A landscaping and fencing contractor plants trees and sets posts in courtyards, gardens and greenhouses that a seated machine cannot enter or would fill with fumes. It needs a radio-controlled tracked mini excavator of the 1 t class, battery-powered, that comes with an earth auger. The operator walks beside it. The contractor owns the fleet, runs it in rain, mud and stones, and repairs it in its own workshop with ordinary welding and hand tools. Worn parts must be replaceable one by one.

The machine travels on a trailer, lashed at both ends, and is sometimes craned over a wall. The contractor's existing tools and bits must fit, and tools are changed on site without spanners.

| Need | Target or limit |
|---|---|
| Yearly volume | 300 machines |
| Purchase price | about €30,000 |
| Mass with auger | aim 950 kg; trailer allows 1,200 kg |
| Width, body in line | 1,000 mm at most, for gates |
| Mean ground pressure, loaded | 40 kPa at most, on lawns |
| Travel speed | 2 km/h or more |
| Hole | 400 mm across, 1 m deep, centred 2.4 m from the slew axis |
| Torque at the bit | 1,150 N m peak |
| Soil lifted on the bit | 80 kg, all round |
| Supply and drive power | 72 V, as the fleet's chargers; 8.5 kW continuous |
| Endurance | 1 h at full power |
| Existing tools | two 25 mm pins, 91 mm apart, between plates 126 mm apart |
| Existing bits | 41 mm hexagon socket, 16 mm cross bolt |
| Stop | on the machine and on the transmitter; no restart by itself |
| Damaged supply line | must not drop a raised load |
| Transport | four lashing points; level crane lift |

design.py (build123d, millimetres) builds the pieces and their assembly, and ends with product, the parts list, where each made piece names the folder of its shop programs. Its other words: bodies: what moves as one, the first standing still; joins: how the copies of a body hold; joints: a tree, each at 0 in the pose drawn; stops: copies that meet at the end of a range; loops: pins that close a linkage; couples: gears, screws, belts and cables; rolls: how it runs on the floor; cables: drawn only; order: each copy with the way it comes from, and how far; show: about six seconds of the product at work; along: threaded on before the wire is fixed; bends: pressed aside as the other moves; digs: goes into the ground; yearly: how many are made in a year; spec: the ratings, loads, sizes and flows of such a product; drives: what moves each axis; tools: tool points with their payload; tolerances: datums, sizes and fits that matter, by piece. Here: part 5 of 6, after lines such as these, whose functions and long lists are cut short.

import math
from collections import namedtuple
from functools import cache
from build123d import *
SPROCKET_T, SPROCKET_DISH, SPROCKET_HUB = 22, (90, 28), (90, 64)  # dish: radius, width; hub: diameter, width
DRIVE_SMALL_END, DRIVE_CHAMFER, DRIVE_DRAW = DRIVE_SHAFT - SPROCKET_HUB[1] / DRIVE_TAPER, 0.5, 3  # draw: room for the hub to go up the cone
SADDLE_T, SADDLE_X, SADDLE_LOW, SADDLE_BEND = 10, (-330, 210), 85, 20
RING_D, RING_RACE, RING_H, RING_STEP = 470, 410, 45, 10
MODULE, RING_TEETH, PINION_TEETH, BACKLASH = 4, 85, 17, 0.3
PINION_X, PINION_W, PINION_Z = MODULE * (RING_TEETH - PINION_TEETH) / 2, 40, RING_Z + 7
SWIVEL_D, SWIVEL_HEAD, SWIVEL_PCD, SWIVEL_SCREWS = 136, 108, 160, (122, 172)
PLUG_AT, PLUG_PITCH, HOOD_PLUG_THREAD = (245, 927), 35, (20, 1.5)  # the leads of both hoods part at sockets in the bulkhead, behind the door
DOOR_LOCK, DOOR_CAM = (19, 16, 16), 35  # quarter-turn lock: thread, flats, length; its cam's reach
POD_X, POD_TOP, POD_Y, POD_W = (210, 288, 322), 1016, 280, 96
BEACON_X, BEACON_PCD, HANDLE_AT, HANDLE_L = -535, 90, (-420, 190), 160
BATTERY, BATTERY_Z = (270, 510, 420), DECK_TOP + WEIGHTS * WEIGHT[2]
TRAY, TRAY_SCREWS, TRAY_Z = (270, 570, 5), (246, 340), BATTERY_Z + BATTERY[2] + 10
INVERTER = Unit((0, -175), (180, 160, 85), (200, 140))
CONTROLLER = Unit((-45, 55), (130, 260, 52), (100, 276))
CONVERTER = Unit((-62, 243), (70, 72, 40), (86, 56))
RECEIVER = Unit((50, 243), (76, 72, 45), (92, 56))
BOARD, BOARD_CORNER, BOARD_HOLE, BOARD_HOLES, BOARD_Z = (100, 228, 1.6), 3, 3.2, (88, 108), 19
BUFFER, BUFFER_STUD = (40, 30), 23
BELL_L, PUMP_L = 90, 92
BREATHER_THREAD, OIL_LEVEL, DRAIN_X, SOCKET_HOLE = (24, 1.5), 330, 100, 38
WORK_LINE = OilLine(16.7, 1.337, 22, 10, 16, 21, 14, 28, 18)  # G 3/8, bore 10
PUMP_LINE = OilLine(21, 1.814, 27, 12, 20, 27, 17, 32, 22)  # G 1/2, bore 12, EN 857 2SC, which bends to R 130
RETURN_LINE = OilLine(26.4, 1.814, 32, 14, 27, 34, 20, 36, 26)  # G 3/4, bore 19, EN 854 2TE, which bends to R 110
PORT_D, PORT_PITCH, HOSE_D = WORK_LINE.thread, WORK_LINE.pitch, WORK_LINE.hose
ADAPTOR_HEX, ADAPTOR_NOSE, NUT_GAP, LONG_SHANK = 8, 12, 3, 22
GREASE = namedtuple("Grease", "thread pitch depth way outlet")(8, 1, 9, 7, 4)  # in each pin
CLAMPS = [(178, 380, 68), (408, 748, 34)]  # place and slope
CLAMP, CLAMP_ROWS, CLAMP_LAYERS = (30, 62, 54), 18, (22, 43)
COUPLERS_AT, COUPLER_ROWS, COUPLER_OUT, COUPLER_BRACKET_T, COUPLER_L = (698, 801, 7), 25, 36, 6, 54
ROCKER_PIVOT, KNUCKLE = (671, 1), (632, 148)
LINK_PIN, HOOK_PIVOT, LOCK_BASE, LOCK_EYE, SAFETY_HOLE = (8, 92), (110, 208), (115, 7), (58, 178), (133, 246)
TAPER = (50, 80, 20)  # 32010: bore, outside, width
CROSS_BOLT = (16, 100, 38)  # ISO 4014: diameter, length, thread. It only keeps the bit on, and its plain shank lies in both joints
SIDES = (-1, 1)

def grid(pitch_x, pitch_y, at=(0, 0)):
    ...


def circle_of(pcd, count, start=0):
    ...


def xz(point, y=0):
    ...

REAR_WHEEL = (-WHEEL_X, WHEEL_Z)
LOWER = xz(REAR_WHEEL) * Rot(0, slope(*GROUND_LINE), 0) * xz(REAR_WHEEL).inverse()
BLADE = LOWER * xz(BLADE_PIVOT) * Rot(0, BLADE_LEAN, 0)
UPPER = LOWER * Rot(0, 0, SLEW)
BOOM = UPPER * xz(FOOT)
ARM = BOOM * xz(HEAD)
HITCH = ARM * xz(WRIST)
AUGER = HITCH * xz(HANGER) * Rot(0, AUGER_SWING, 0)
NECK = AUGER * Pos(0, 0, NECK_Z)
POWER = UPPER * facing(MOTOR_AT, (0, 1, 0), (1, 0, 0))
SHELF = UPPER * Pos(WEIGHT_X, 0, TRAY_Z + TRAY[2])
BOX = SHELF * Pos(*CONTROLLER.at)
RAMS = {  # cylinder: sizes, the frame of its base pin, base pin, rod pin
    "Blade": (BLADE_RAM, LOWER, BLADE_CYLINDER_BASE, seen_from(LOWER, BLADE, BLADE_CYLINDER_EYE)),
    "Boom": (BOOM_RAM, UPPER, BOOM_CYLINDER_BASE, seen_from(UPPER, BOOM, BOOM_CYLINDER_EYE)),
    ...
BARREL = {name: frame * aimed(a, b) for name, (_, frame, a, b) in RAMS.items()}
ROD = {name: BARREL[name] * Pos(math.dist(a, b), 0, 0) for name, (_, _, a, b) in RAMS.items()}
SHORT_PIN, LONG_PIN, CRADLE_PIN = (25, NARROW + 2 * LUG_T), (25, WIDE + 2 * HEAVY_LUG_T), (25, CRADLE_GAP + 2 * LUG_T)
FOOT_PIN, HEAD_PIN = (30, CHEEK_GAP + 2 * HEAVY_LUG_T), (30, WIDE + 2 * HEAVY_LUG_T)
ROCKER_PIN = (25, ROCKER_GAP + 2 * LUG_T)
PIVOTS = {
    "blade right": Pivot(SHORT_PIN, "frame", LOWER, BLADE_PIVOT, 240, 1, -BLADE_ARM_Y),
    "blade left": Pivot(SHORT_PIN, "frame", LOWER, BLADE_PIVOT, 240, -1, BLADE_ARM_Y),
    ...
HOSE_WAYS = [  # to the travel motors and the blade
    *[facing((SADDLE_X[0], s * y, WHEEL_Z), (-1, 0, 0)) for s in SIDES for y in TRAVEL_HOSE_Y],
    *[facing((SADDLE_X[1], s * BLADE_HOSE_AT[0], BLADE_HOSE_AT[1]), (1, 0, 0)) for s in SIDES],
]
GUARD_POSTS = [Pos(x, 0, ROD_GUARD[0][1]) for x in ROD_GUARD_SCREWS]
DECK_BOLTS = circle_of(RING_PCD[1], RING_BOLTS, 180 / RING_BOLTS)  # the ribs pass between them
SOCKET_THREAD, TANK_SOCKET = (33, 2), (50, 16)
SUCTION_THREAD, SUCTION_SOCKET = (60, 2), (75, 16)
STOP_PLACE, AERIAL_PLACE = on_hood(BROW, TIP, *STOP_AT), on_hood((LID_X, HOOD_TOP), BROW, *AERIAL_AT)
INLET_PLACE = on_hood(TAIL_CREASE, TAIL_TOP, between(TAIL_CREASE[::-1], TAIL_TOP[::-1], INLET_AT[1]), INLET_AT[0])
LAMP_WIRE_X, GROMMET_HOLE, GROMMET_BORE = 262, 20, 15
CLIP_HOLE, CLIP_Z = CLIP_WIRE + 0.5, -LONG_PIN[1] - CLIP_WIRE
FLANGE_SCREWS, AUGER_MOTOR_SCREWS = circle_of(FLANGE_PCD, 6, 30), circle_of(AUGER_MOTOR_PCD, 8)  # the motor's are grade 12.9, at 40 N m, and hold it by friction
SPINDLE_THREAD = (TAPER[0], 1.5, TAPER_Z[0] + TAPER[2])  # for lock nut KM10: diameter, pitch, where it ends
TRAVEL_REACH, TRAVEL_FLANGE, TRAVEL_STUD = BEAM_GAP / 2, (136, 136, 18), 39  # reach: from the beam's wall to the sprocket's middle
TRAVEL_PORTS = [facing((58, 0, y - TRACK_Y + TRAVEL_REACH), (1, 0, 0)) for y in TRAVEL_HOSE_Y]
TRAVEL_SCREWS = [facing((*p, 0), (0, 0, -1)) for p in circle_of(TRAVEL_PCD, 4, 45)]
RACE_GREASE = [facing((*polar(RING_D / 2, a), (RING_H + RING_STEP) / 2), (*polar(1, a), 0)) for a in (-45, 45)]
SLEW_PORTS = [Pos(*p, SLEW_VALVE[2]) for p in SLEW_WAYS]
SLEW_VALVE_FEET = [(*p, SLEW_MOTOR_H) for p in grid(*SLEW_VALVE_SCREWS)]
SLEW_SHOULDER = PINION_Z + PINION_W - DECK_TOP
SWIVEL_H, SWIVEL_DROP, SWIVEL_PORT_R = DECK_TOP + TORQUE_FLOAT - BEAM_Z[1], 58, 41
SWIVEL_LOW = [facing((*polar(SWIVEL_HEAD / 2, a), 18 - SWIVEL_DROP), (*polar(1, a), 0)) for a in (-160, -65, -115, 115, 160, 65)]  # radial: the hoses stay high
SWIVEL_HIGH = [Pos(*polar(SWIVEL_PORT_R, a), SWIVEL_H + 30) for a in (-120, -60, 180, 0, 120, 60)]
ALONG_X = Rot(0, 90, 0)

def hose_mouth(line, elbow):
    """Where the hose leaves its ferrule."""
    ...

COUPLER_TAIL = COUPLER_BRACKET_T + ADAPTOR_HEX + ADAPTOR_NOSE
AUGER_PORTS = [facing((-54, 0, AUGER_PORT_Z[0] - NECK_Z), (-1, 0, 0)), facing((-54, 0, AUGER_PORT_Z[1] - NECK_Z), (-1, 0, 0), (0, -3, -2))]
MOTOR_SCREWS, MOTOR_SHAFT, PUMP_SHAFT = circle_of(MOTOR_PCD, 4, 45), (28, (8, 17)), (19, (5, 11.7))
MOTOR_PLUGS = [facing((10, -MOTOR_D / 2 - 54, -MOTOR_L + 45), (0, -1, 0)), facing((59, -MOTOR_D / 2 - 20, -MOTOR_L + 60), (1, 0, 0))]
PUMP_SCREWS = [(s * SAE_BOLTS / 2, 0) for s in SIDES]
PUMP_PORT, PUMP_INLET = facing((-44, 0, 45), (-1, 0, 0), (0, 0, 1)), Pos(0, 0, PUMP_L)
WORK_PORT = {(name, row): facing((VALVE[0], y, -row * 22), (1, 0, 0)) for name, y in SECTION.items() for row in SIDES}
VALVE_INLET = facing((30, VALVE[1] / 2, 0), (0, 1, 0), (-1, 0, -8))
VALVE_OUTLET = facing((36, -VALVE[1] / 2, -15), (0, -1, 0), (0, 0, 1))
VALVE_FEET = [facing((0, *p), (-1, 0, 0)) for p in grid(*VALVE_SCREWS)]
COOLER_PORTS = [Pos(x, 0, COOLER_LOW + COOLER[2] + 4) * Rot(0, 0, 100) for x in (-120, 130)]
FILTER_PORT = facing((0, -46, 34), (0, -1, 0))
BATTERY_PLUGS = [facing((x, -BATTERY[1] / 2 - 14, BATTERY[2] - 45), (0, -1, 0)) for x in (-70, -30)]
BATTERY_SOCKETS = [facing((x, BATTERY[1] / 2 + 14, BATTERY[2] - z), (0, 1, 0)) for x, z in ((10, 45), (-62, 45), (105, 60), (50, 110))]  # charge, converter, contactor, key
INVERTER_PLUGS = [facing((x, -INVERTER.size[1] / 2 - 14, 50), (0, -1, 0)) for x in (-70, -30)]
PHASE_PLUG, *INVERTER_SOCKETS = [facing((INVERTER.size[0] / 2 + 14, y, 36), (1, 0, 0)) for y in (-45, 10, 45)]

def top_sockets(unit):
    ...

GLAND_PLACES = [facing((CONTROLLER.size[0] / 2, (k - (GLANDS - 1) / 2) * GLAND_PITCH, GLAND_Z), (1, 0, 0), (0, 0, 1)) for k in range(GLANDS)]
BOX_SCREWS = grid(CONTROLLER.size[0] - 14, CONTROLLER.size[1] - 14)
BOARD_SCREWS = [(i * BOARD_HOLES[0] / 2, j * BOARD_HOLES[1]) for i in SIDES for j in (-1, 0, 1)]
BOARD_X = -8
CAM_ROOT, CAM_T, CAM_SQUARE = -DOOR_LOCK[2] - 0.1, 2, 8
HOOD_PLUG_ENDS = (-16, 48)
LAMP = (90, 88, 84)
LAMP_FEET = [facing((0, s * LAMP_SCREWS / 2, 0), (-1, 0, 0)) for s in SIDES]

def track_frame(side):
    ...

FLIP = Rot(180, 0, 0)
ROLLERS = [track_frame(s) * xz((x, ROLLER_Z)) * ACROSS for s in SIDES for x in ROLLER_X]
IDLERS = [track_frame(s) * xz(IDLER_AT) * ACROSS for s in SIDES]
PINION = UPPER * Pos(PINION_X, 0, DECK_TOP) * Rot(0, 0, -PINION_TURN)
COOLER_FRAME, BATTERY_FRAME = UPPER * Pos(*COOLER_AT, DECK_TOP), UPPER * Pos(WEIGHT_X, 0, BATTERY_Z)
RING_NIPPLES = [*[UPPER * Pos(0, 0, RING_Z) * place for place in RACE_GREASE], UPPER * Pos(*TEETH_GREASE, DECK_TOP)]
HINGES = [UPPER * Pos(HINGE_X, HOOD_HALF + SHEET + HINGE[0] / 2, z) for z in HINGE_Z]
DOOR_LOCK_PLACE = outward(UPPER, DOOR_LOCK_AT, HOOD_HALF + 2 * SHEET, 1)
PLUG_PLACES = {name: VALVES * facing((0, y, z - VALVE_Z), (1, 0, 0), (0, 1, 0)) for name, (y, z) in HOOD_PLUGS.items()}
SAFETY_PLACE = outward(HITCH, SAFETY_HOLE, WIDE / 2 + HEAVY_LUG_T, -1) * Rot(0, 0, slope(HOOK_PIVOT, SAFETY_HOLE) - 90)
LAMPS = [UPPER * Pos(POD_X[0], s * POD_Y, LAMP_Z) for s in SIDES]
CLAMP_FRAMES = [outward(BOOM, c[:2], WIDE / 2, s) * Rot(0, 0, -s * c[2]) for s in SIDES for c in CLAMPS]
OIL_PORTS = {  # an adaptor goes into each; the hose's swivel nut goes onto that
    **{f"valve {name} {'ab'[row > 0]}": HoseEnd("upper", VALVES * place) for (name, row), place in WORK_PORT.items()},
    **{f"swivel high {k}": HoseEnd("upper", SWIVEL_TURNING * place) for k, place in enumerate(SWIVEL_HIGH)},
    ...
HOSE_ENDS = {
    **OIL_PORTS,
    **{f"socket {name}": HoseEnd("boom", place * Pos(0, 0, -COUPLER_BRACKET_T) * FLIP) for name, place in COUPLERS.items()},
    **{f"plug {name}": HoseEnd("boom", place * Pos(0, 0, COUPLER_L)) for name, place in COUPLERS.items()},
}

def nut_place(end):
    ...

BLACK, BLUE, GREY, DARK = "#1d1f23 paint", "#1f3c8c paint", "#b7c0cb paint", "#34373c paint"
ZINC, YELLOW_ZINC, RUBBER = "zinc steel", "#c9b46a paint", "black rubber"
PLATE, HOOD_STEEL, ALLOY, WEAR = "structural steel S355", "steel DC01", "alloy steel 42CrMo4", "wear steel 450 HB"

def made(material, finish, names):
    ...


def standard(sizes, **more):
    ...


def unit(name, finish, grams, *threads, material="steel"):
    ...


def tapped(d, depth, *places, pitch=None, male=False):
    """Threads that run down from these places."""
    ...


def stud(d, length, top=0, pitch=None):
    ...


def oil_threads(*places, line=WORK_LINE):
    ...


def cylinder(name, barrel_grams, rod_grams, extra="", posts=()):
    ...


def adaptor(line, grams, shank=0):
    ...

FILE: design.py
def fitting(line, grams, elbow):
    sold_as = f"crimped hose end {THREAD_NAMES[line]}, {'90 degrees' if elbow else 'straight'}, with swivel nut and 60 degree cone"
    return {FITTING_NAMES[line, elbow]: unit(sold_as, ZINC, grams, tapped(line.thread, ADAPTOR_NOSE - NUT_GAP + 2, FLIP, pitch=line.pitch))}


THREAD_NAMES = {WORK_LINE: "G 3/8", PUMP_LINE: "G 1/2", RETURN_LINE: "G 3/4"}
ADAPTOR_NAMES = {(WORK_LINE, 0): "Port adaptor", (WORK_LINE, LONG_SHANK): "Long adaptor", (PUMP_LINE, 0): "Pump adaptor", (RETURN_LINE, 0): "Return adaptor"}
FITTING_NAMES = {
    (WORK_LINE, False): "Straight fitting", (WORK_LINE, True): "Elbow fitting", (PUMP_LINE, True): "Pump elbow",
    (RETURN_LINE, False): "Return fitting", (RETURN_LINE, True): "Return elbow",
}
TRAVEL_UNIT = "orbital wheel motor 400 cm3 with spring-applied disc brake, release shuttle and counterbalance valve, keyed 45 mm shaft tapered 1:10"
SLEW_UNIT = "orbital slew motor 200 cm3 with spring-applied disc brake, release shuttle with 1.5 s delay and crossover reliefs, 20 kN side load, spline 8 x 32 x 38"
AUGER_UNIT = "orbital motor 400 cm3, round flange with pilot and eight M8 threads, spline 8 x 32 x 38"
HINGE_UNIT, DOOR_LOCK_UNIT = "weld-on lift-off hinge 12 x 60", "quarter-turn cam lock M19 x 1 with keyed wing knob and detents"
COUPLER_UNIT = "flat-face quick coupler ISO 16028, G 3/8, 25 MPa, bulkhead socket and plug"
RING_UNIT = "four-point ball slewing ring 470, 85 inner teeth of module 4, sealed"
SWIVEL_UNIT = "hydraulic rotary joint, six passages G 3/8"
MOTOR_UNIT = "permanent-magnet motor 72 V 8.5 kW at 2000 rpm, 15 kW peak, 3200 rpm at most, fan-cooled, with resolver and thermistor"
PUMP_UNIT = "gear pump 14 cm3, SAE A, 25 MPa, rear inlet with a beaded 32 mm hose tail"
TAPER_UNIT, IDLER_BEARING_UNIT = "taper roller bearing 32010", "deep groove ball bearing 6305-2RS, 25 x 62 x 17"
BOX_UNIT = "die-cast enclosure 130 x 260, IP67"
BEACON_UNIT, LAMP_UNIT, BOOM_LAMP_UNIT = "LED beacon 24 V 6 W, red", "LED work lamp 24 V 18 W", "LED work lamp 24 V 12 W with foot"
STOP_UNIT = "emergency stop button 22 mm, 54 mm head, twist release, 2 NC"

PIECES = {
    **made(
        PLATE, DARK,
        "Beam right, Beam left, Beam wall, Fork rail, Anchor plate, Saddle, Saddle rib, Pedestal, Ring seat, Blade lug, Cylinder horn, Hatch cover, Fork bar, Fork yoke"
    ),
    **made(PLATE, DARK, "Motor guard, Rear eye, Tail gusset, Belly cover"),
    **made(PLATE, DARK, "Mouldboard, Blade tube, Blade end, Push arm, Blade boss, Blade horn, Lashing eye, Rod guard"),
    **made(PLATE, BLACK, "Deck, Deck pad, Deck rib, Cheek, Cheek web, Cheek tie, Hoop, Bulkhead, Torque plate, Rear weight, Tray, Motor bracket"),
    **made(PLATE, BLACK, "Tank back, Tank front, Tank floor, Tank foot, Tank lid, Tank socket, Suction socket"),
    **made(PLATE, "steel", "Tank baffle"),
    **made(PLATE, BLACK, "Boom side, Boom back, Boom belly, Knee rib, End rib, Foot boss, Knee plate, Lifting eye, Fork plate, Coupler bracket"),
    **made(PLATE, BLACK, "Arm side, Arm back, Arm belly, Heel plate, Thumb lug, Arm boss, Rocker boss, Wide boss, Parking block, Rocker, Link plate, Link eye"),
    **made(PLATE, BLACK, "Hitch tie, Cradle plate, Cradle bridge"),
    **made(PLATE, BLACK, "Hanger boss, Hanger ear, Can cap, Can, Can flange, Neck, Bit socket, Bit stem, Stem cap, Flight, Tooth bar, Tooth stop"),
    **made(PLATE, ZINC, "Pin flag, Axle spacer, Idler spacer"),
    **made(HOOD_STEEL, BLUE, "Side panel right, Cooler shroud, Side panel left, Service door, Nose, Scoop, Scoop back, Lamp pod, Pod back, Tail side right, Tail side left, Tail panel"),
    **made(HOOD_STEEL, GREY, "Lid, Brow, Tail lid"),
    **made(WEAR, DARK, "Cutting edge"),
    **made(WEAR, BLACK, "Hitch plate, Hook plate, Tooth, Pilot"),
    **made("ductile iron", DARK, "Sprocket, Idler"),
    **made("steel C45", DARK, "Roller"),
    **made("steel C45", "steel", "Roller axle, Idler axle"),
    **made(ALLOY, ZINC, "Short pin, Long pin, Cradle pin, Foot pin, Head pin, Link pin, Hook axle"),
    **made(ALLOY, "blackened steel", "Pinion, Spindle, Safety pin"),
    **made("FR4", "green plastic", "Controller board"),
    # Screws are grade 8.8 or better and go in with threadlocker, which also seals the filter's; the ball bearings are sealed (2RS)
    **standard({
        "Hatch screw": "ISO4017 M6x10", "Axle bolt": "ISO4017 M12x25", "Fork screw": "ISO10642 M10x25", "Tension rod": "ROD M20x350", "Tension nut": "ISO4032 M20",
        "Travel bolt": "ISO4762 M12x25", "Swivel screw": "ISO4762 M10x22", "Ring screw": "ISO4762 M12x55", "Deck bolt": "ISO4017 M12x40", "Torque screw": "ISO4017 M6x16",
        "Torque bolt": "ISO4017 M8x20", "Pinion screw": "ISO4017 M8x20", "Slew screw": "ISO4762 M12x30", "Battery bolt": "ISO4017 M12x140", "Tray bolt": "ISO4017 M8x16",
        "Board screw": "ISO7045 M3x8", "Lid screw": "ISO4762 M4x12", "Unit screw": "ISO4762 M5x10", "Buffer nut": "ISO7040 M8", "Motor screw": "ISO4762 M10x35",
        "Pump screw": "ISO4762 M10x30", "Filter screw": "ISO4762 M8x20", "Cooler screw": "ISO4762 M8x16", "Valve bolt": "ISO4017 M8x16", "Hood nut": "CLINCH M6",
        "Hood screw": "ISO4017 M6x25", "Lamp screw": "ISO4017 M6x12", "Beacon screw": "ISO4017 M6x16",
        "Handle screw": "ISO4017 M6x12", "Clamp bolt": "ISO4017 M6x60", "Boom lamp screw": "ISO4017 M6x12",
        "Parking bolt": "ISO4017 M5x35", "Sprocket nut": "ISO7040 M24", "Neck screw": "ISO4762 M8x25", "Tooth bolt": "ISO4017 M10x20",
        "Cross nut": "ISO7040 M16", "Flag bolt": "ISO4017 M8x16", "Gland": "GLAND M16",
        "Slew valve screw": "ISO4762 M8x55", "Tank bolt": "ISO4017 M10x50", "Horn screw": "ISO4017 M8x12",
        "Belly screw": "ISO4017 M6x12", "Guard screw": "ISO4017 M6x10", "Cam screw": "ISO4017 M6x10",
        "Bearing inner": "BEARING 6204", "Bearing outer": "BEARING 6204",
    }),
    **standard({"Link nut": "ISO7040 M16"}, finish=YELLOW_ZINC),
    "Cross bolt": unit("hexagon bolt ISO 4014 M16 x 100, 8.8, plain shank", ZINC, 190, stud(CROSS_BOLT[0], CROSS_BOLT[2], CROSS_BOLT[2] - CROSS_BOLT[1])),
    "Link washer": unit("hardened washer 17 x 45 x 5", YELLOW_ZINC, 54),
    "Neck dowel": unit("hardened dowel pin ISO 8734 8 x 20", "steel", 8),
    "Safety clip": {**unit("R-clip DIN 11024, 4 mm wire", ZINC, 18, material="spring steel"), "flexible": True},
    "Idler bearing inner": unit(IDLER_BEARING_UNIT, "steel", 75),
    "Idler bearing outer": unit(IDLER_BEARING_UNIT, "steel", 155),
    "Roller seal": unit("shaft seal 28 x 47 x 7 with dust lip, NBR", RUBBER, 12, material="rubber NBR"),
    "Idler seal": unit("shaft seal 32 x 62 x 7 with dust lip, NBR", RUBBER, 20, material="rubber NBR"),
    "Roller shim": unit("shim washer 13 x 30 x 1.5, picked from 0.5 to 3", ZINC, 7),
    "Idler shim": unit("shim ring DIN 988 25 x 35 x 1, picked from 0.1 to 2", "steel", 4),
    "Torque bush": unit("bonded rubber bush 8 x 16 x 8 between steel sleeves", ZINC, 6),
    "Circlip": unit("shaft circlip DIN 471 20 x 1.2, groove 19 x 1.3", "blackened steel", 1.3, material="spring steel"),
    "Sprocket washer": unit("hardened washer DIN 6340 25 x 60 x 8", ZINC, 147),
    "Pinion washer": unit("shaft end washer 8.5 x 36 x 4", ZINC, 30),
    "Small bush": unit("wrapped bush 25 x 28 x 25, steel-backed, with grease pockets", "bronze", 25),
    "Large bush": unit("wrapped bush 30 x 34 x 30, steel-backed, with grease pockets", "bronze", 47),
    "Grease nipple": unit("short conical grease nipple M8 x 1", ZINC, 5, stud(GREASE.thread, 5.5, pitch=GREASE.pitch)),
    "Buffer": unit(
        "rubber buffer mount 40 x 30 M8, two studs 23 mm", RUBBER, 93, stud(8, BUFFER_STUD), stud(8, BUFFER_STUD, BUFFER[1] + BUFFER_STUD), material="rubber CR"
    ),
    "Track": unit("rubber track 180 x 72 x 37 with steel cords and cores", RUBBER, 27000, material="rubber"),
    "Travel motor": unit(TRAVEL_UNIT, BLACK, 17500, tapped(12, TRAVEL_FLANGE[2], *TRAVEL_SCREWS), oil_threads(*TRAVEL_PORTS)),
    "Travel shaft": unit(TRAVEL_UNIT, "steel", 3000, stud(24, TRAVEL_STUD + DRIVE_DRAW, TRAVEL_REACH + SPROCKET_HUB[1] / 2 + TRAVEL_STUD)),
    "Slewing ring inner": unit(RING_UNIT, "steel", 14800),
    "Slewing ring outer": unit(
        RING_UNIT, BLACK, 12700, tapped(12, 26, *[(*p, RING_H + RING_STEP) for p in DECK_BOLTS]), tapped(GREASE.thread, GREASE.depth, *RACE_GREASE, pitch=GREASE.pitch)
    ),
    "Slew motor": unit(SLEW_UNIT, BLACK, 14000, tapped(8, 18, *SLEW_VALVE_FEET)),
    "Slew valve": unit(
        "flange-on dual counterbalance valve for an orbital motor, set to 14 MPa, with make-up checks and O-rings, ports G 3/8", ZINC, 1500, oil_threads(*SLEW_PORTS)
    ),
    "Slew shaft": unit(SLEW_UNIT, "steel", 2400, tapped(8, 22, Pos(0, 0, SLEW_SHOULDER - PINION_W + 1) * FLIP)),
    "Swivel stem": unit(SWIVEL_UNIT, "steel", 8500, oil_threads(*SWIVEL_LOW)),
    "Swivel body": unit(SWIVEL_UNIT, BLACK, 9000, oil_threads(*SWIVEL_HIGH), tapped(6, 14, *[(*p, SWIVEL_H) for p in circle_of(SWIVEL_SCREWS[0], 2, 90)])),

    **cylinder("Blade", 4000, 2900, ", with a counterbalance valve for the rod's side in its port block, and posts for a guard", GUARD_POSTS),
    **cylinder("Boom", 8600, 5400, ", with a counterbalance valve in its port block"),
    **cylinder("Arm", 6600, 3500, ", with a counterbalance valve in its port block"),
    **cylinder("Tool", 4600, 2200, ", with a counterbalance valve for each side in its port block"), **cylinder("Lock", 1800, 500, ", with a pilot check valve"),
    "Auger motor": unit(AUGER_UNIT, BLACK, 9900, oil_threads(*AUGER_PORTS), tapped(8, 16, *[Pos(*p) * FLIP for p in AUGER_MOTOR_SCREWS])),
    "Auger shaft": unit(AUGER_UNIT, "steel", 3000),
    "Taper cup": unit(TAPER_UNIT, "steel", 120),
    "Taper cone": unit(TAPER_UNIT, "steel", 250),
    "Spindle nut": unit("shaft lock nut KM10, M50 x 1.5, self-locking", "steel", 140, tapped(TAPER[0], 11, (0, 0, 11), pitch=SPINDLE_THREAD[1])),
    "Spindle seal": unit("shaft seal 60 x 80 x 8, NBR", RUBBER, 28, material="rubber NBR"),
    "Motor stator": unit(MOTOR_UNIT, "aluminium", 14000, tapped(10, 20, *MOTOR_SCREWS), material="aluminium"),
    "Motor rotor": unit(MOTOR_UNIT, "steel", 6000),
    "Coupling": unit("jaw coupling size 24 with a 98 Shore A spider, 60 N m, bores 28 and 19 with keyways", "steel", 700),
    "Bell housing": unit("bell housing for an SAE A pump", "aluminium", 1500, tapped(10, 18, *[(*p, BELL_L) for p in PUMP_SCREWS]), material="aluminium"),
    "Pump body": unit(PUMP_UNIT, "aluminium", 3200, oil_threads(PUMP_PORT, line=PUMP_LINE), material="aluminium"),
    "Pump shaft": unit(PUMP_UNIT, "steel", 420),
    "Valve bank": unit(
        "proportional valve bank, nine sections, 24 V 0.8 A coils, relief 21 MPa, port reliefs 24 MPa, unloader, pressure sensor", BLACK, 26000,
        oil_threads(*WORK_PORT.values()), oil_threads(VALVE_INLET, line=PUMP_LINE), oil_threads(VALVE_OUTLET, line=RETURN_LINE), tapped(8, 16, *VALVE_FEET)
    ),
    "Oil cooler": unit("oil cooler with fan 24 V 60 W", BLACK, 6000, oil_threads(*COOLER_PORTS, line=RETURN_LINE), material="aluminium"),
    "Return filter": unit("tank-top return filter 10 um, 60 l/min, with its flange seal", "aluminium", 900, oil_threads(FILTER_PORT, line=RETURN_LINE), material="aluminium"),
    "Breather": unit("filler breather M24 x 1.5", "black plastic", 90, stud(BREATHER_THREAD[0], 12, pitch=BREATHER_THREAD[1]), material="PA6"),
    "Suction strainer": unit("suction strainer M60 x 2, 60 l/min, with its seal and a beaded 32 mm hose tail", ZINC, 700, stud(SUCTION_THREAD[0], SUCTION_SOCKET[1], pitch=SUCTION_THREAD[1])),
    "Suction hose": unit("moulded 90 degree suction elbow for hydraulic oil, fabric-reinforced NBR, bore 32, cut to length", RUBBER, 170, material="rubber NBR"),
    "Hose clip": unit("worm-drive hose clip DIN 3017, 32 to 50, band 12", "stainless steel", 28, material="stainless steel 304"),
    "Level eye": unit("oil level eye M33 x 2 with its seal", "aluminium", 50, stud(SOCKET_THREAD[0], 14, pitch=SOCKET_THREAD[1]), material="aluminium"),
    "Drain plug": unit("screw plug M33 x 2 with its seal, hexagon socket 17", ZINC, 135, stud(SOCKET_THREAD[0], 14, pitch=SOCKET_THREAD[1])),
    **adaptor(WORK_LINE, 45), **adaptor(WORK_LINE, 90, LONG_SHANK), **adaptor(PUMP_LINE, 70), **adaptor(RETURN_LINE, 100),
    **fitting(WORK_LINE, 90, False), **fitting(WORK_LINE, 120, True), **fitting(PUMP_LINE, 200, True), **fitting(RETURN_LINE, 230, False), **fitting(RETURN_LINE, 320, True),
    "Coupler socket": unit(COUPLER_UNIT, ZINC, 170, stud(PORT_D, COUPLER_TAIL)),
    "Coupler plug": unit(COUPLER_UNIT, ZINC, 90, stud(PORT_D, ADAPTOR_NOSE, COUPLER_L + ADAPTOR_HEX + ADAPTOR_NOSE)),
    "Coupler nut": unit("bulkhead lock nut G 3/8", ZINC, 13, tapped(PORT_D, ADAPTOR_HEX, FLIP)),
    "Hose clamp": unit("stacked twin hose clamp for four 16 mm hoses", "black plastic", 80, material="PP"),
    "Battery": unit(
        "lithium battery 72 V 160 Ah in a steel case, IP67, with manager, thermistors, fuses, key input, stop input with status output, precharge and contactor", DARK,
        90000, tapped(8, 16, *[(*p, TRAY_Z - BATTERY_Z) for p in grid(*TRAY_SCREWS)])
    ),
    "Inverter": unit("motor inverter 72 V, 150 A rated, 300 A peak, CAN, IP65, on a heat sink with its own two fans", "aluminium", 4000, material="aluminium"),
    "Converter": unit("DC converter 72 V to 24 V 15 A, fused, IP67", "aluminium", 450, material="aluminium"),
    "Receiver": unit("radio receiver 24 V 3 W with CAN and a safety relay, IP65", "black plastic", 300, material="ABS"),
    "Controller box": unit(
        BOX_UNIT, "aluminium", 810, tapped(4, 14, *[(*p, CONTROLLER.size[2]) for p in BOX_SCREWS]),
        tapped(3, 8, *[(x + BOARD_X, y, BOARD_Z) for x, y in BOARD_SCREWS]), tapped(16, 4, *GLAND_PLACES, pitch=1.5), material="aluminium"
    ),
    "Controller lid": unit("lid of the " + BOX_UNIT, "aluminium", 360, material="aluminium"),
    "Work lamp": unit(LAMP_UNIT, BLACK, 420, tapped(6, 12, *LAMP_FEET), material="aluminium"),
    "Work lamp lens": unit(LAMP_UNIT, "clear", 35, material="PC"),
    "Boom lamp": unit(BOOM_LAMP_UNIT, BLACK, 260, material="aluminium"),
    "Boom lamp lens": unit(BOOM_LAMP_UNIT, "clear", 35, material="PC"),
    "Beacon base": unit(BEACON_UNIT, "#c4c7cc plastic", 260, tapped(6, 18, *[Pos(*p) * FLIP for p in circle_of(BEACON_PCD, 3)]), material="ABS"),
    "Beacon dome": unit(BEACON_UNIT, "#e0202c plastic", 140, material="PC"),
    "Stop button": unit(STOP_UNIT, "black plastic", 60, stud(22, 13, pitch=1), material="PA6"),
    "Stop button head": unit(STOP_UNIT, "#d8202a plastic", 25, material="PA6"),
    "Key switch": unit("key switch 22 mm, two poles, 24 V 5 A", "black plastic", 80, stud(22, 13, pitch=1), material="PA6"),
    "Charge inlet": unit("charging inlet 22 mm, 84 V 25 A, with cap", "black plastic", 60, stud(22, 22, pitch=1), material="PA6"),
    "Panel nut": unit("panel nut M22 x 1", ZINC, 10, tapped(22, 5, (0, 0, 5), pitch=1)),
    "Aerial": unit("puck aerial 433 MHz, M12 x 1", "black plastic", 40, stud(12, 14, pitch=1), material="ABS"),
    "Aerial nut": unit("panel nut M12 x 1", ZINC, 3, tapped(12, 4, (0, 0, 4), pitch=1)),
    "Grommet": unit("open cable grommet, 20 mm hole, 2 mm sheet", RUBBER, 2, material="rubber"),
    "Hose grommet": unit("open grommet, 36 mm hole, 10 mm plate", RUBBER, 10, material="rubber NBR"),
    "Shroud seal": unit("self-adhesive closed-cell EPDM foam strip 15 x 6, mitred to a frame", RUBBER, 12, material="foam"),
    "Edge trim": unit("clip-on edge trim with a steel core, for 2 mm sheet, 196 long", RUBBER, 25, material="rubber NBR"),
    "Load chart": unit("self-adhesive aluminium sign 160 x 100 x 1, printed with the load chart", "aluminium", 43, material="aluminium"),
    **{
        name: unit(f"keyed panel socket M20 x 1.5 with its plug, {rating}, IP67", "black plastic", 35, stud(HOOD_PLUG_THREAD[0], 8, pitch=HOOD_PLUG_THREAD[1]), material="PA6")
        for name, rating in (("Hood plug", "24 V 5 A"), ("Charge plug", "84 V 30 A, finger-safe"), ("Aerial plug", "coaxial 50 ohm"))
    },
    "Horn": unit("disc horn 24 V 1.5 A, 110 dB, on a spring strap", BLACK, 300),
    "Hinge pin": unit(HINGE_UNIT, BLUE, 32),
    "Hinge cap": unit(HINGE_UNIT, BLUE, 18),
    "Door lock": unit(DOOR_LOCK_UNIT, BLACK, 20, stud(DOOR_LOCK[0], DOOR_LOCK[2], pitch=1)),
    "Door catch": unit(DOOR_LOCK_UNIT, BLACK, 45, tapped(6, 12, Pos(0, 0, CAM_ROOT - CAM_T) * FLIP)),
    "Door cam": unit("cranked cam 35 mm with an 8 mm square hole, for a quarter-turn lock", ZINC, 13),
    "Door nut": unit("panel nut M19 x 1", ZINC, 5, tapped(DOOR_LOCK[0], 4, (0, 0, 4), pitch=1)),
    "Handle": unit("bow handle 160, M6", BLACK, 170, tapped(6, 11, *[Pos(0, s * HANDLE_L / 2) * FLIP for s in SIDES])),
}


def each(name, *numbers):
    return [f"{name}-{k}" for k in numbers]


def all_of(names):
    """The copies of these pieces: "Cheek 2, Deck" gives Cheek-1, Cheek-2 and Deck-1, and "Flight-3" that copy."""
    found = []
    for entry in names.split(", "):
        name, _, count = entry.rpartition(" ")
        found += each(name, *range(1, int(count) + 1)) if count.isdigit() else [entry if entry[-1].isdigit() else entry + "-1"]
    return found


def numbered(pieces):
    """Turns a table of pieces into one of their copies, counted in its order."""
    return {key: f"{name}-{[*pieces.values()][:k].count(name)}" for k, (key, name) in enumerate(pieces.items(), 1)}


PIN_NAMES = {SHORT_PIN: "Short pin", LONG_PIN: "Long pin", CRADLE_PIN: "Cradle pin", FOOT_PIN: "Foot pin", HEAD_PIN: "Head pin", ROCKER_PIN: "Link pin"}
PINS = numbered({name: PIN_NAMES[p.size] for name, p in PIVOTS.items()})
PIN_SET = {name: [pin, f"Pin flag-{k}", f"Flag bolt-{k}", f"Grease nipple-{k}"] for k, (name, pin) in enumerate(PINS.items(), 1)}
SLEW_NIPPLES = {f"Grease nipple-{k}": place for k, place in enumerate(RING_NIPPLES, len(PIVOTS) + 1)}
ADAPTORS = numbered({name: ADAPTOR_NAMES[end.line, end.shank] for name, end in OIL_PORTS.items()})
FITTINGS = numbered({name: FITTING_NAMES[end.line, end.elbow] for name, end in HOSE_ENDS.items()})
Wheel = namedtuple("Wheel", "body frame wheel axle inner outer spacer seal shim")  # of the last five, the copy at each end
WHEELS = [
    Wheel(body, frame, f"{kind}-{k}", f"{kind} axle-{k}", *[each(name, 2 * k - 1, 2 * k) for name in (f"{bearing} inner", f"{bearing} outer", sleeve, f"{kind} seal", f"{kind} shim")])
    for kind, bearing, sleeve, bodies, frames in (
        ("Roller", "Bearing", "Axle spacer", [f"roller {n}" for n in range(1, 5)], ROLLERS), ("Idler", "Idler bearing", "Idler spacer", ["right idler", "left idler"], IDLERS)
    )
    for k, (body, frame) in enumerate(zip(bodies, frames), 1)
]
HANDS = {"right": 1, "left": 2}

BODIES = {
    "frame": all_of("Saddle"),
    **{f"{hand} sprocket": [f"{name}-{k}" for name in ("Sprocket", "Travel shaft", "Sprocket washer", "Sprocket nut")] for hand, k in HANDS.items()},
    **{w.body: [w.wheel, *w.outer, *w.seal] for w in WHEELS},
    "blade": all_of("Mouldboard, Cutting edge, Blade tube, Blade end 2, Push arm 2, Blade boss 2, Blade horn 2, Lashing eye 2, Small bush 4"),
    "upper": all_of(
        "Deck, Deck pad, Slewing ring outer, Swivel body, Deck bolt 16, Deck rib 2, Cheek 2, Cheek web, Cheek tie, Hoop, Bulkhead, Torque plate, Torque bush 2, Torque screw 2, Torque bolt 2, "
        "Slew motor, Slew screw 4, Slew valve, Slew valve screw 4, Horn, Horn screw, "
        "Rear weight 6, Battery, Battery bolt 4, Tray, Tray bolt 4, Inverter, Converter, Receiver, Controller box, Controller board, Board screw 6, Gland 10, Controller lid, "
        "Lid screw 4, Unit screw 16, Buffer 4, Buffer nut 4, Motor bracket, Motor stator, Bell housing, Motor screw 4, Pump body, Pump screw 2, Tank back, Tank front, Tank floor, "
        "Tank foot 4, Tank bolt 4, Suction hose, Hose clip 2, Cooler shroud, Shroud seal, Load chart, "
        "Tank lid, Tank baffle, Tank socket 2, Suction socket, Suction strainer, Level eye, Drain plug, Return filter, Filter screw 2, Breather, Oil cooler, Cooler screw 2, Valve bank, Valve bolt 4, "
        "Side panel right, Side panel left, Lid, Brow, Nose, Scoop, Scoop back, Lamp pod 2, Pod back 2, Tail side right, Tail side left, Tail lid, Tail panel, Hood nut 10, "
        "Hood screw 10, Work lamp 2, Work lamp lens 2, Lamp screw 4, Beacon base, Beacon dome, Handle 2, Beacon screw 3, Handle screw 4, Stop button, Stop button head, Key switch, "
        "Grommet 2, Charge inlet, Panel nut 3, Aerial, Aerial nut, Hinge pin 2, Edge trim 2, Hood plug 4, Charge plug, Aerial plug"
    ) + [*SLEW_NIPPLES],
    "door": all_of("Service door, Hinge cap 2, Door lock, Door nut"),
    "door catch": all_of("Door catch, Door cam, Cam screw"),
    "pinion": all_of("Pinion, Slew shaft, Pinion washer, Pinion screw"),
    "pump": all_of("Motor rotor, Coupling, Pump shaft"),
    "boom": all_of(
        "Boom side 2, Boom back, Boom belly, Knee rib, End rib, Foot boss, Knee plate 2, Lifting eye, Fork plate 2, Hose clamp 4, Clamp bolt 4, Boom lamp, Boom lamp lens, Boom lamp screw 2, "
        "Large bush 2, Coupler bracket 2, Coupler socket 4, Coupler plug 4, Coupler nut 4"
    ),
    "arm": all_of(
        "Arm side 2, Arm back, Arm belly, Heel plate 2, Thumb lug 2, Arm boss, Rocker boss, Wide boss-1, Parking block, Parking bolt 2"
    ) + each("Large bush", 3, 4) + each("Small bush", 5, 6, 7, 8),
    "rocker": all_of("Rocker 2, Link washer 2, Link nut 2"),
    "link": all_of("Link plate 2, Link eye 2, Wide boss-2") + each("Small bush", 9, 10, 15, 16),
    "hitch": all_of("Hitch plate 2, Hitch tie 2, Cradle plate 2, Cradle bridge"),
    "hook": all_of("Hook plate 2, Wide boss-3, Hook axle, Circlip 2") + each("Small bush", 11, 12),
    "safety pin": all_of("Safety pin"),
    "safety clip": all_of("Safety clip"),
    "drive": all_of("Can, Hanger boss, Hanger ear 2, Can cap, Can flange, Neck, Neck screw 14, Neck dowel 2, Auger motor, Taper cup 2, Spindle seal") + each("Small bush", 13, 14),
    "bit": all_of(
        "Spindle, Auger shaft, Taper cone 2, Spindle nut, Bit socket, Bit stem, Stem cap, Flight 4, Tooth bar 2, Tooth stop 2, Tooth 8, Tooth bolt 8, Pilot, Cross bolt, Cross nut"
    ),
    **{f"{name.lower()} {part}": [f"{name} {part}-1"] for name in RAMS for part in ("barrel", "rod")},
}
for name, pivot in PIVOTS.items():
    BODIES[pivot.body] += PIN_SET[name]
for name, copy in [*ADAPTORS.items(), *FITTINGS.items()]:
    BODIES[HOSE_ENDS[name].body].append(copy)
BODIES["blade barrel"] += all_of("Rod guard, Guard screw 2")


def joined(how, seams):
    """Each copy before a colon is joined to those after it."""
    return [[a, b, how] for seam in seams for a in all_of(seam.split(": ")[0]) for b in all_of(seam.split(": ")[1])]


BUSHED = {"Small bush": "Blade boss 2, Rocker boss, Wide boss 3, Hanger boss", "Large bush": "Foot boss, Arm boss"}
JOINS = [
    # MAG fillet welds; the hood's seams are ground flush
    *joined("weld", [
        "Saddle: Beam wall 2, Pedestal, Blade lug 4, Cylinder horn 2", "Pedestal: Ring seat", "Saddle rib, Motor guard: Saddle, Beam wall 2", "Motor guard: Rear eye 2",
        "Tail gusset-1: Saddle, Beam wall-1", "Tail gusset-2: Saddle, Beam wall-2",
        "Beam wall-1: Beam right, Anchor plate-1, Fork rail-2, Fork rail-4", "Beam right: Anchor plate-1, Fork rail-1, Fork rail-3",
        "Beam wall-2: Beam left, Anchor plate-2, Fork rail-5, Fork rail-7", "Beam left: Anchor plate-2, Fork rail-6, Fork rail-8",
        "Fork yoke-1: Fork bar 2", "Fork yoke-2: Fork bar-3, Fork bar-4",
        "Mouldboard: Cutting edge, Blade tube, Blade end 2",
        "Blade tube: Blade end 2, Push arm 2, Blade horn 2, Lashing eye 2", "Push arm-1: Blade boss-1",
        "Push arm-2: Blade boss-2",
        "Deck: Deck pad, Deck rib 2, Cheek 2, Cheek web, Cheek tie, Hoop", "Cheek web, Cheek tie: Cheek 2", "Cheek-1: Deck rib-1", "Cheek-2: Deck rib-2", "Hoop: Bulkhead",
        "Tank back, Tank front: Tank floor, Tank lid", "Tank back: Tank front, Tank socket-1, Suction socket", "Tank floor: Tank socket-2, Tank baffle, Tank foot 4",
        "Lid, Brow, Nose: Side panel right, Side panel left", "Brow: Lid, Nose", "Nose: Scoop, Scoop back, Lamp pod 2, Pod back 2",
        "Scoop: Scoop back", "Lamp pod-1: Pod back-1", "Lamp pod-2: Pod back-2", "Side panel right: Cooler shroud", "Side panel left: Hinge pin 2", "Service door: Hinge cap 2",
        "Tail lid, Tail panel: Tail side right, Tail side left", "Tail lid: Tail panel",
        "Boom side 2: Boom back, Boom belly, Foot boss", "Boom belly: Knee rib, End rib", "Lifting eye: Knee plate 2, Boom side 2",
        "Boom side-1: Knee plate-1, Fork plate-1, Coupler bracket-1", "Boom side-2: Knee plate-2, Fork plate-2, Coupler bracket-2",
        "Arm side 2: Arm back, Arm belly, Arm boss, Rocker boss, Wide boss-1", "Arm side-1: Heel plate-1",
        "Arm side-2: Heel plate-2", "Arm boss: Heel plate 2", "Arm belly: Thumb lug 2",
        "Link plate 2: Wide boss-2", "Link plate-1: Link eye-1", "Link plate-2: Link eye-2",
        "Hitch plate 2: Hitch tie 2", "Hook plate 2: Wide boss-3", "Cradle plate 2: Cradle bridge",
        "Hanger ear 2: Hanger boss, Can cap", "Can: Can cap, Can flange",
        "Bit stem: Bit socket, Flight 4, Stem cap", "Stem cap: Pilot", "Flight-2: Flight-1, Flight-3",
        "Tooth bar-1: Flight-1, Bit stem, Tooth stop-1", "Tooth bar-2: Flight-4, Bit stem, Tooth stop-2",
    ]),
    *[[pin, flag, "weld"] for pin, flag, *_ in PIN_SET.values()],
    *[[f"{bush}-{2 * k + e}", boss, "press"] for bush, bosses in BUSHED.items() for k, boss in enumerate(all_of(bosses)) for e in (1, 2)],
    *[[ring, seat, "press"] for w in WHEELS for rings, seat in ((w.outer + w.seal, w.wheel), (w.inner, w.axle)) for ring in rings],
    *joined(
        "press",
        [
            "Small bush-15: Link eye-1", "Small bush-16: Link eye-2", "Neck: Taper cup 2, Spindle seal, Neck dowel 2",
            "Spindle: Taper cone 2", "Hook axle: Hook plate 2", "Torque plate: Torque bush 2"
        ]
    ),
    *joined("snap", ["Nose: Grommet 2", "Saddle: Hose grommet 6", "Hook axle: Circlip 2"]),
    *joined("clamp", ["Edge trim 2: Nose", "Suction hose: Hose clip 2, Pump body, Suction strainer"]),
    *joined("glue", ["Shroud seal: Cooler shroud", "Load chart: Side panel right"]),
    *[
        [f"Hood nut-{k}", f"{panel}-1", "press"]
        for panel, nuts in (("Side panel right", (1, 2, 3)), ("Side panel left", (4, 5, 6)), ("Tail side right", (7, 8)), ("Tail side left", (9, 10)))
        for k in nuts
    ],
]


# ---------------------------------------------------------------- the product: motion
X, Y, Z = (1, 0, 0), (0, 1, 0), (0, 0, 1)
BACK, RIGHT, DOWN = (-1, 0, 0), (0, -1, 0), (0, 0, -1)


def way(frame, direction):
    return tuple(round(v, 6) for v in (frame * Pos(*direction)).position - frame.position)


def axis(frame, direction=Y):
    return {"at": tuple(frame.position), "axis": way(frame, direction)}


def hinge(name, on, moves, frame, direction=Y, **more):
    return {"name": name, "type": "hinge", "on": on, "moves": moves, **axis(frame, direction), **more}


def slide(name, on, moves, frame, direction, **more):
    return {**hinge(name, on, moves, frame, direction, **more), "type": "slide"}


SAFETY_DRAW, CLIP_DRAW = 150, 100
RAM_BODIES = {"Blade": ("frame", "blade"), "Boom": ("upper", "boom"), "Arm": ("boom", "arm"), "Tool": ("arm", "rocker"), "Lock": ("hitch", "hook")}
RAM_TRAVEL = {name: [ram.shut - math.dist(a, b), ram.shut + ram.stroke - math.dist(a, b)] for name, (ram, _, a, b) in RAMS.items()}
HANGER_STOPS = {-83: ["Can-1", "Cradle bridge-1"], 26: ["Can cap-1", "Hitch plate-1"]}
# No axis has a sensor: each range ends within a degree of its cylinder's stroke, and the hook closes on its pin.
JOINTS = [
    *[hinge(f"{hand} track", "frame", f"{hand} sprocket", track_frame(s) * xz(REAR_WHEEL)) for hand, s in zip(HANDS, SIDES)],
    *[hinge(w.body, "frame", w.body, w.frame, Z) for w in WHEELS],
    hinge("blade", "frame", "blade", BLADE, range=[-27, 13]),
    hinge("slew", "frame", "upper", UPPER, Z),
    hinge("pinion", "upper", "pinion", PINION, Z),
    hinge("pump", "upper", "pump", POWER, Z),
    hinge("door", "upper", "door", HINGES[0], Z, range=[0, 181.4], after={"door catch": 90}, lifts_off=True, holds_by=all_of("Door cam, Side panel left")),
    hinge("door catch", "door", "door catch", DOOR_LOCK_PLACE, Z, range=[0, 90], holds_by=all_of("Door catch, Door lock")),
    hinge("boom", "upper", "boom", BOOM, range=[-13, 100]),
    hinge("arm", "boom", "arm", ARM, range=[-24, 85]),
    hinge("tool", "arm", "hitch", HITCH, range=[-30, 138.5]),
    hinge("rocker", "arm", "rocker", ARM * xz(ROCKER_PIVOT)),
    hinge("link", "rocker", "link", ARM * xz(KNUCKLE)),
    # The hook opens only once the R-clip and the safety pin have been drawn by hand
    slide("safety clip", "safety pin", "safety clip", SAFETY_PLACE * Pos(0, 0, CLIP_Z), BACK, range=[0, CLIP_DRAW], comes_out=True, holds_by=all_of("Safety clip, Safety pin")),
    slide("safety pin", "hitch", "safety pin", SAFETY_PLACE, Z, range=[0, SAFETY_DRAW], comes_out=True, after={"safety clip": CLIP_DRAW}),
    hinge("lock", "hitch", "hook", HITCH * xz(HOOK_PIVOT), range=[-30, 0], after={"safety clip": CLIP_DRAW, "safety pin": SAFETY_DRAW}),
    hinge("hanger", "hitch", "drive", AUGER, range=list(HANGER_STOPS), holds_by="load"),
    hinge("auger", "drive", "bit", NECK, DOWN),
    *[hinge(f"{name.lower()} cylinder swing", on, f"{name.lower()} barrel", BARREL[name]) for name, (on, _) in RAM_BODIES.items()],
    *[slide(f"{name.lower()} cylinder stroke", f"{name.lower()} barrel", f"{name.lower()} rod", ROD[name], X, range=RAM_TRAVEL[name]) for name in RAMS],
]
STOPS = [{"joint": f"{name.lower()} cylinder stroke", "at": end, "between": [f"{name} rod-1", f"{name} barrel-1"]} for name in RAMS for end in RAM_TRAVEL[name]]
STOPS += [{"joint": "hanger", "at": end, "between": pair} for end, pair in HANGER_STOPS.items()]
LOOPS = [
    {"between": ["link", "hitch"], **axis(HITCH * xz(LINK_PIN))},
    *[{"between": [f"{name.lower()} rod", moved], **axis(ROD[name])} for name, (_, moved) in RAM_BODIES.items()]
]
COUPLES = [
    {"follows": "pinion", "drive": "slew", "ratio": -RING_TEETH / PINION_TEETH, "between": ["Pinion-1", "Slewing ring inner-1"]},
    *[{"follows": f"{hand} idler", "drive": f"{hand} track", "between": [f"Idler-{k}", f"Sprocket-{k}"], "belt": f"Track-{k}"} for hand, k in HANDS.items()],
]

# Rated at 16 MPa, peak at the relief valve's 21 MPa, in the weaker direction and the pose as drawn. Speeds are at 27 l/min or less (2000 rpm);
# for travel the motor runs up to 3200 rpm, 43 l/min, which gives 2.4 km/h up to 10 MPa; the tracks' full torque comes at 1.5 km/h.
# Springs put on the brakes of the travel and slew motors; the working line's pressure lifts them, and their sections drain both lines in neutral.
# Each of these motors has a counterbalance valve, which shuts its outlet as the spool centres, so oil stops the load and the brake only holds it.
# The slew's, at 14 MPa, gives 2200 N m: from full speed it stops in 0.4 s, or 0.7 s with the rated load, and the brake falls in after 1.5 s.
# Closed spools hold the cylinders; counterbalance valves hold the boom, the arm, the hitch and the raised blade even if a hose bursts.
# When the machine stands on its blade, only the closed spool holds it: that side of the blade's cylinder still needs a valve.
DRIVES = [
    {"joint": "pump", "by": all_of("Motor stator, Motor rotor"), "rated": 41, "peak": 72, "speed": 19200},
    *[{"joint": f"{hand} track", "by": [f"Travel motor-{k}", f"Travel shaft-{k}"], "rated": 880, "peak": 1120, "speed": 305, "brake": True} for hand, k in HANDS.items()],
    {"joint": "slew", "by": all_of("Slew motor, Slew shaft"), "rated": 1800, "peak": 2300, "speed": 60, "brake": True},
    {"joint": "blade", "by": all_of("Blade barrel, Blade rod"), "rated": 2100, "peak": 2800, "speed": 25},
    {"joint": "boom", "by": all_of("Boom barrel, Boom rod"), "rated": 5000, "peak": 6600, "speed": 35},
    {"joint": "arm", "by": all_of("Arm barrel, Arm rod"), "rated": 3600, "peak": 4800, "speed": 45},
    {"joint": "tool", "by": all_of("Tool barrel, Tool rod"), "rated": 2500, "peak": 3300, "speed": 70},
    {"joint": "lock", "by": all_of("Lock barrel, Lock rod"), "rated": 880, "peak": 1160, "speed": 30},
    {"joint": "auger", "by": all_of("Auger motor, Auger shaft"), "rated": 900, "peak": 1150, "speed": 360},
]


# ---------------------------------------------------------------- the product: hoses and wires
FRAMES = {"frame": LOWER, "upper": UPPER, "boom": BOOM, "arm": ARM}


def cable(d, start, *between_ends, finish=RUBBER):
    """Leaves the first place and enters the last along their z. A place between them sets its heading; a point is passed on an even curve."""
    *middle, end = between_ends
    stations = [start, *[(body, p) for body, *points in middle for p in points], (end[0], end[1] * FLIP)]
    points = [(p if isinstance(p, Location) else FRAMES[body] * Pos(*p)).position for body, p in stations]
    through = []
    for k, (body, p) in enumerate(stations):
        if isinstance(p, Location):
            heading = way(p, Z)
        else:
            before, after = points[k] - points[k - 1], points[k + 1] - points[k]
            heading = tuple((before.normalized() * after.length + after.normalized() * before.length).normalized())
        through.append([body, tuple(points[k]), heading])
    return {"d": d, "finish": finish, "through": through}


def hose(start, *between_ends):
    """From one fitting to another."""
    first, last = [(end.body, nut_place(end) * hose_mouth(end.line, end.elbow)) for end in (HOSE_ENDS[start], HOSE_ENDS[between_ends[-1]])]
    return cable(HOSE_ENDS[start].line.hose, first, *between_ends[:-1], last)


def hose_way(k):
    """Straight through a grommet in the saddle."""
    return LOWER * HOSE_WAYS[k] * Pos(0, 0, -SADDLE_T / 2)


BLADE_LOOP = ((-51, 183, 211), (10, 234, 201), (87, 207, 174), (101, 188, 170), (121, 155, 169))
TRAVEL_LOOP = ((52, 175, 183), (-6, 226, 145), (-170, 196, 139))  # passes under it


def in_saddle(loop, side, k):
    return "frame", *[(x, side * y, z) for x, y, z in loop], hose_way(k)


def lane(clamp, side, row, layer):
    """One of the four ways through a clamp on the boom; row 1 is nearer its back."""
    return CLAMP_FRAMES[clamp + len(CLAMPS) * (side > 0)] * Pos(0, -side * row * CLAMP_ROWS, CLAMP_LAYERS[layer]) * ALONG_X


def up_the_boom(side, row, layer, knee, upper_row=None):
    return "boom", lane(0, side, row, layer), knee, lane(1, side, upper_row or row, layer)


def wire(d, start, *points_and_end, finish=RUBBER):
    """Under the hood."""
    return cable(d, ("upper", start), ("upper", *points_and_end[:-1]), ("upper", points_and_end[-1]), finish=finish)


def from_board(gland, d, *points_and_end, x=BOARD[0] / 2):
    """From the board's terminal, straight out through its gland."""
    place = BOX * GLAND_PLACES[gland]
    return wire(d, place * Pos(0, 0, BOARD_X + x - CONTROLLER.size[0] / 2), place * Pos(0, 0, 26), *points_and_end)


def under(place, depth, x=0, y=0):
    return UPPER * place * Pos(x, y, -depth) * FLIP


def lamp_lead(side, into):
    """Straight through the grommet under a lamp: up into it, or down out of it."""
    top = LAMPS[side > 0] * Pos(LAMP_WIRE_X - POD_X[0], 3.2 if into else -3.2, -LAMP[2] / 2)
    return (top * Pos(0, 0, -52), top * FLIP) if into else (top * FLIP, top * Pos(0, 0, -52) * FLIP)


def hood_plug(name, front, across=0):
    """Where a lead leaves the plug, or the back of its socket."""
    return PLUG_PLACES[name] * Pos(across, 0, HOOD_PLUG_ENDS[front]) * (Pos() if front else FLIP)


INVERTER_FRAME, ORANGE = SHELF * Pos(*INVERTER.at), "#e8701a plastic"
CONVERTER_SOCKETS, RECEIVER_SOCKETS = ([SHELF * Pos(*u.at) * place for place in top_sockets(u)] for u in (CONVERTER, RECEIVER))

# Oil: tank - pump - valve bank - cooler - filter - tank. At 43 l/min it flows at 0.9 m/s to the pump and at 2.5 m/s back to the tank.
# Each valve section has two hoses of 3/8 inch to its cylinder or motor; those of the tracks and the blade pass the slew axis in the
# rotary joint, and those of the hitch and the auger part at the couplers on the boom.
# Every hose to the boom or its cylinder is 100 mm or more longer than the fully lowered boom asks, and that slack lies in loops under the hood.
# The blade's two lie in loops in the saddle, and slide 35 mm through their grommets over its range.
HOSES = [
    hose("pump", ("upper", (-349, 197, 531), (-343, 244, 582), (-337, 262, 641)), "valve inlet"),
    hose("valve outlet", ("upper", (-283, -271, 882), (-203, -274, 915), (-123, -277, 883)), "cooler a"),
    hose("cooler b", "filter"),
    *[hose(f"valve {name} {end}", f"swivel high {2 * k + e}") for k, name in enumerate(("right track", "blade", "left track")) for e, end in enumerate("ba")],
    hose("swivel low 0", ("frame", hose_way(0)), "right motor a"),
    hose("swivel low 1", in_saddle(TRAVEL_LOOP, -1, 1), "right motor b"),
    hose("swivel low 2", in_saddle(BLADE_LOOP, -1, 4), "blade cylinder a"),
    hose("swivel low 3", in_saddle(BLADE_LOOP, 1, 5), "blade cylinder b"),
    hose("swivel low 4", ("frame", hose_way(2)), "left motor a"),
    hose("swivel low 5", in_saddle(TRAVEL_LOOP, 1, 3), "left motor b"),
    hose("valve slew a", ("upper", (9, 30, 795), (57, 12, 784)), "slew motor a"),
    hose("valve slew b", ("upper", (-56, 63, 771), (77, 34, 763)), "slew motor b"),
    hose("valve boom a", ("upper", (-106, -74, 822), (-52, -75, 860), (49, -84, 861), (132, -92, 736), (177, -87, 630), (326, -87, 592)), "boom cylinder a"),
    hose("valve boom b", ("upper", (-115, -61, 664), (-75, 7, 551), (12, 96, 497), (188, 73, 545), (295, 66, 599)), "boom cylinder b"),
    hose(
        "valve arm a", ("upper", (-131, -167, 732), (-91, -189, 642), (-4, -167, 389), (211, -95, 499), (305, -100, 526), (435, -87, 524)),
        ("boom", (31, -88, 148), lane(0, -1, 1, 0), (282, -77, 689), (400, -80, 812)), "arm cylinder a"
    ),
    hose(
        "valve arm b", ("upper", (-113, -129, 668), (-108, 4, 496), (-94, 49, 476), (59, 125, 493), (203, 95, 541), (297, 105, 536), (435, 89, 524)),
        ("boom", (31, 83, 149), lane(0, 1, 1, 0), (281, 77, 688), (400, 80, 812)), "arm cylinder b"
    ),
    hose(
        "valve tool a", ("upper", (-123, 94, 803), (-59, 48, 850), (64, -71, 818), (149, -109, 656), (332, -81, 507), (430, -100, 450)),
        ("boom", (59, -93, 101)), up_the_boom(-1, -1, 0, (298, -69, 678), 1),
        ("boom", (570, -77, 844), (692, -75, 865), (916, -75, 875), (987, -123, 926)), ("arm", (-118, -145, 238), (-60, -67, 303), (21, -33, 247), (76, -66, 180)), "tool cylinder a",
    ),
    hose(
        "valve tool b", ("upper", (-151, 111, 743), (-47, 76, 841), (8, 63, 852), (172, 95, 691), (313, 82, 493), (430, 96, 450)),
        ("boom", (59, 96, 101)), up_the_boom(1, -1, 0, (294, 75, 672), 1),
        ("boom", (565, 76, 840), (691, 73, 866), (935, 75, 882)), ("arm", (-128, 79, 153), (-75, 79, 261), (-9, 77, 275), (42, 78, 245), (88, 85, 185)), "tool cylinder b",
    ),
    hose(
        "valve lock a", ("upper", (-107, -133, 702), (-73, -172, 546), (47, -170, 396), (168, -100, 435), (284, -95, 500), (430, -114, 481)),
        ("boom", (36, -112, 124)), up_the_boom(-1, 1, 1, (289, -92, 675)), "socket lock a",
    ),
    hose(
        "plug lock a", ("boom", (872, -102, 872), (903, -104, 949)),
        ("arm", (-171, -32, 194), (-62, 25, 183), (7, -32, 104), (109, -135, -28), (225, -96, -106), (523, -99, -113), (745, -100, -20)), "lock cylinder a",
    ),
    hose(
        "valve lock b", ("upper", (-100, -98, 652), (-85, 5, 501), (-18, 113, 438), (183, 138, 460), (346, 107, 480), (432, 84, 482)),
        ("boom", (39, 105, 123)), up_the_boom(1, 1, 1, (287, 93, 674)), "socket lock b",
    ),
    hose("plug lock b", ("boom", (961, 83, 797)), ("arm", (109, 85, -175), (393, 89, -220), (698, 93, -190), (820, 102, -90)), "lock cylinder b"),
    hose(
        "valve auger a", ("upper", (-12, 61, 825), (104, -115, 708), (305, -110, 465), (410, -111, 404)),
        ("boom", (68, -107, 90)), up_the_boom(-1, -1, 1, (303, -90, 636)), "socket auger a",
    ),
    hose(
        "plug auger a",
        ("boom", (896, -95, 770), (974, -100, 670), (949, -105, 535), (771, -115, 434), (634, -125, 535), (617, -131, 727), (743, -122, 942), (875, -37, 1014), (975, 97, 1010)),
        ("arm", (-29, 71, 105), (8, -47, 75), (88, -125, -75), (215, -107, -177), (460, -100, -226), (775, -116, -303), (867, -102, -263)), "auger motor a",
    ),
    hose(
        "valve auger b", ("upper", (-106, 142, 760), (-51, 134, 786), (56, 123, 788), (186, 119, 614), (293, 109, 431), (410, 116, 404)),
        ("boom", (68, 112, 92)), up_the_boom(1, -1, 1, (305, 92, 642)), "socket auger b",
    ),
    hose(
        "plug auger b", ("boom", (905, 106, 830)),
        ("arm", (-122, 131, 107), (-20, 254, 168), (84, 285, 83), (125, 213, -93), (373, 127, -233), (721, -34, -166)), "auger motor b",
    ),
]

# 72 V, 300 A peak: battery (fuse, contactor) - two 35 mm2 leads - inverter - shielded 3 x 25 mm2 - motor; the resolver has a lead of its own.
# The inverter feeds its own two fans; the motor's fan is on its shaft. Air comes in by the tail, the door and the nose, and leaves through the oil cooler and its shroud.
# 84 V, 25 A: charging inlet - charge plug - battery. 72 V, 6 A: battery - converter; the key's second pole switches it at the battery's key input.
# 24 V, 15 A: converter - controller board, gland 8. The board makes 5 V and 3.3 V for its processor and CAN.
# Stop circuit, first channel, 24 V: board (gland 2) - stop button - key switch - receiver's safety relay (gland 7) - supply of all valve coils, and the
# battery's contactor (gland 9). Opening it centres every spool, unloads the pump, lets the brakes fall in and cuts the motor.
# Second channel, in the key's lead: battery's stop input - the button's second contact. Opening it makes the battery's manager cut the motor's
# supply, whatever the board does; the converter stays on. The processor reads the first channel before and behind the receiver's relay, the second
# at the battery's status output (gland 9), and the coils' supply. After the key is turned on, the button must be pressed once: only if both channels
# open, and the coils' supply is dead, does the processor let the valves' relay close. It drops that relay whenever the channels differ.
# After any stop, the receiver's relay stays open until Start is pressed on the transmitter. A radio stop also goes to the processor over CAN.
# Self-protected low-side switches on the board: 18 valve coils and the unloader, 0.8 A each (gland 4), with a shunt for each section, by which the
# processor holds the current as the coil warms, and finds an open coil or a shorted switch.
# Plain low-side switches: fan, 2.5 A (gland 1); lamps, 2 A (gland 3); beacon, and horn, 1.5 A (gland 5). The horn has a button on the transmitter and sounds at each start.
# Inputs: pressure sensor (gland 6); CAN to the receiver (gland 7) and the inverter (gland 0).
# Each lead is one sheathed cable with all its cores; those to the boom's lamp and the horn branch off at the backs of their sockets. Every lead to
# either hood parts at a plug behind the door, each keyed differently: charging inlet and beacon of the tail; stop, key, lamps and aerial of the front.
WIRES = [
    wire(12, BATTERY_FRAME * BATTERY_PLUGS[0], (-612, -318, 877), (-612, -318, 943), INVERTER_FRAME * INVERTER_PLUGS[0], finish=ORANGE),
    wire(12, BATTERY_FRAME * BATTERY_PLUGS[1], (-572, -318, 877), (-572, -318, 943), INVERTER_FRAME * INVERTER_PLUGS[1], finish=ORANGE),
    wire(20, INVERTER_FRAME * PHASE_PLUG, (-320, -222, 930), (-255, -232, 820), POWER * MOTOR_PLUGS[0], finish=ORANGE),
    wire(7, INVERTER_FRAME * INVERTER_SOCKETS[0], (-330, -166, 940), (-189, -189, 831), (-140, -223, 681), POWER * MOTOR_PLUGS[1]),
    wire(12, BATTERY_FRAME * BATTERY_SOCKETS[0], (-505, 332, 912), (-473, 317, 943), hood_plug("charge", False), finish=ORANGE),
    wire(12, hood_plug("charge", True), (-247, 211, 945), (-245, 139, 976), (-379, -32, 1000), (-414, -211, 1002), (-480, -295, 996), (-590, -313, 986), under(INLET_PLACE, 22), finish=ORANGE),
    wire(8, BATTERY_FRAME * BATTERY_SOCKETS[1], (-604, 314, 893), (-600, 315, 991), (-611, 269, 1005), CONVERTER_SOCKETS[0], finish=ORANGE),
    wire(4, RECEIVER_SOCKETS[1], (-448, 231, 1000), (-406, 211, 952), hood_plug("aerial", False)),
    wire(4, hood_plug("aerial", True), (-221, 124, 946), (-145, -253, 958), under(AERIAL_PLACE, 14)),
    from_board(0, 7, (-403, -58, 942), INVERTER_FRAME * INVERTER_SOCKETS[1]),
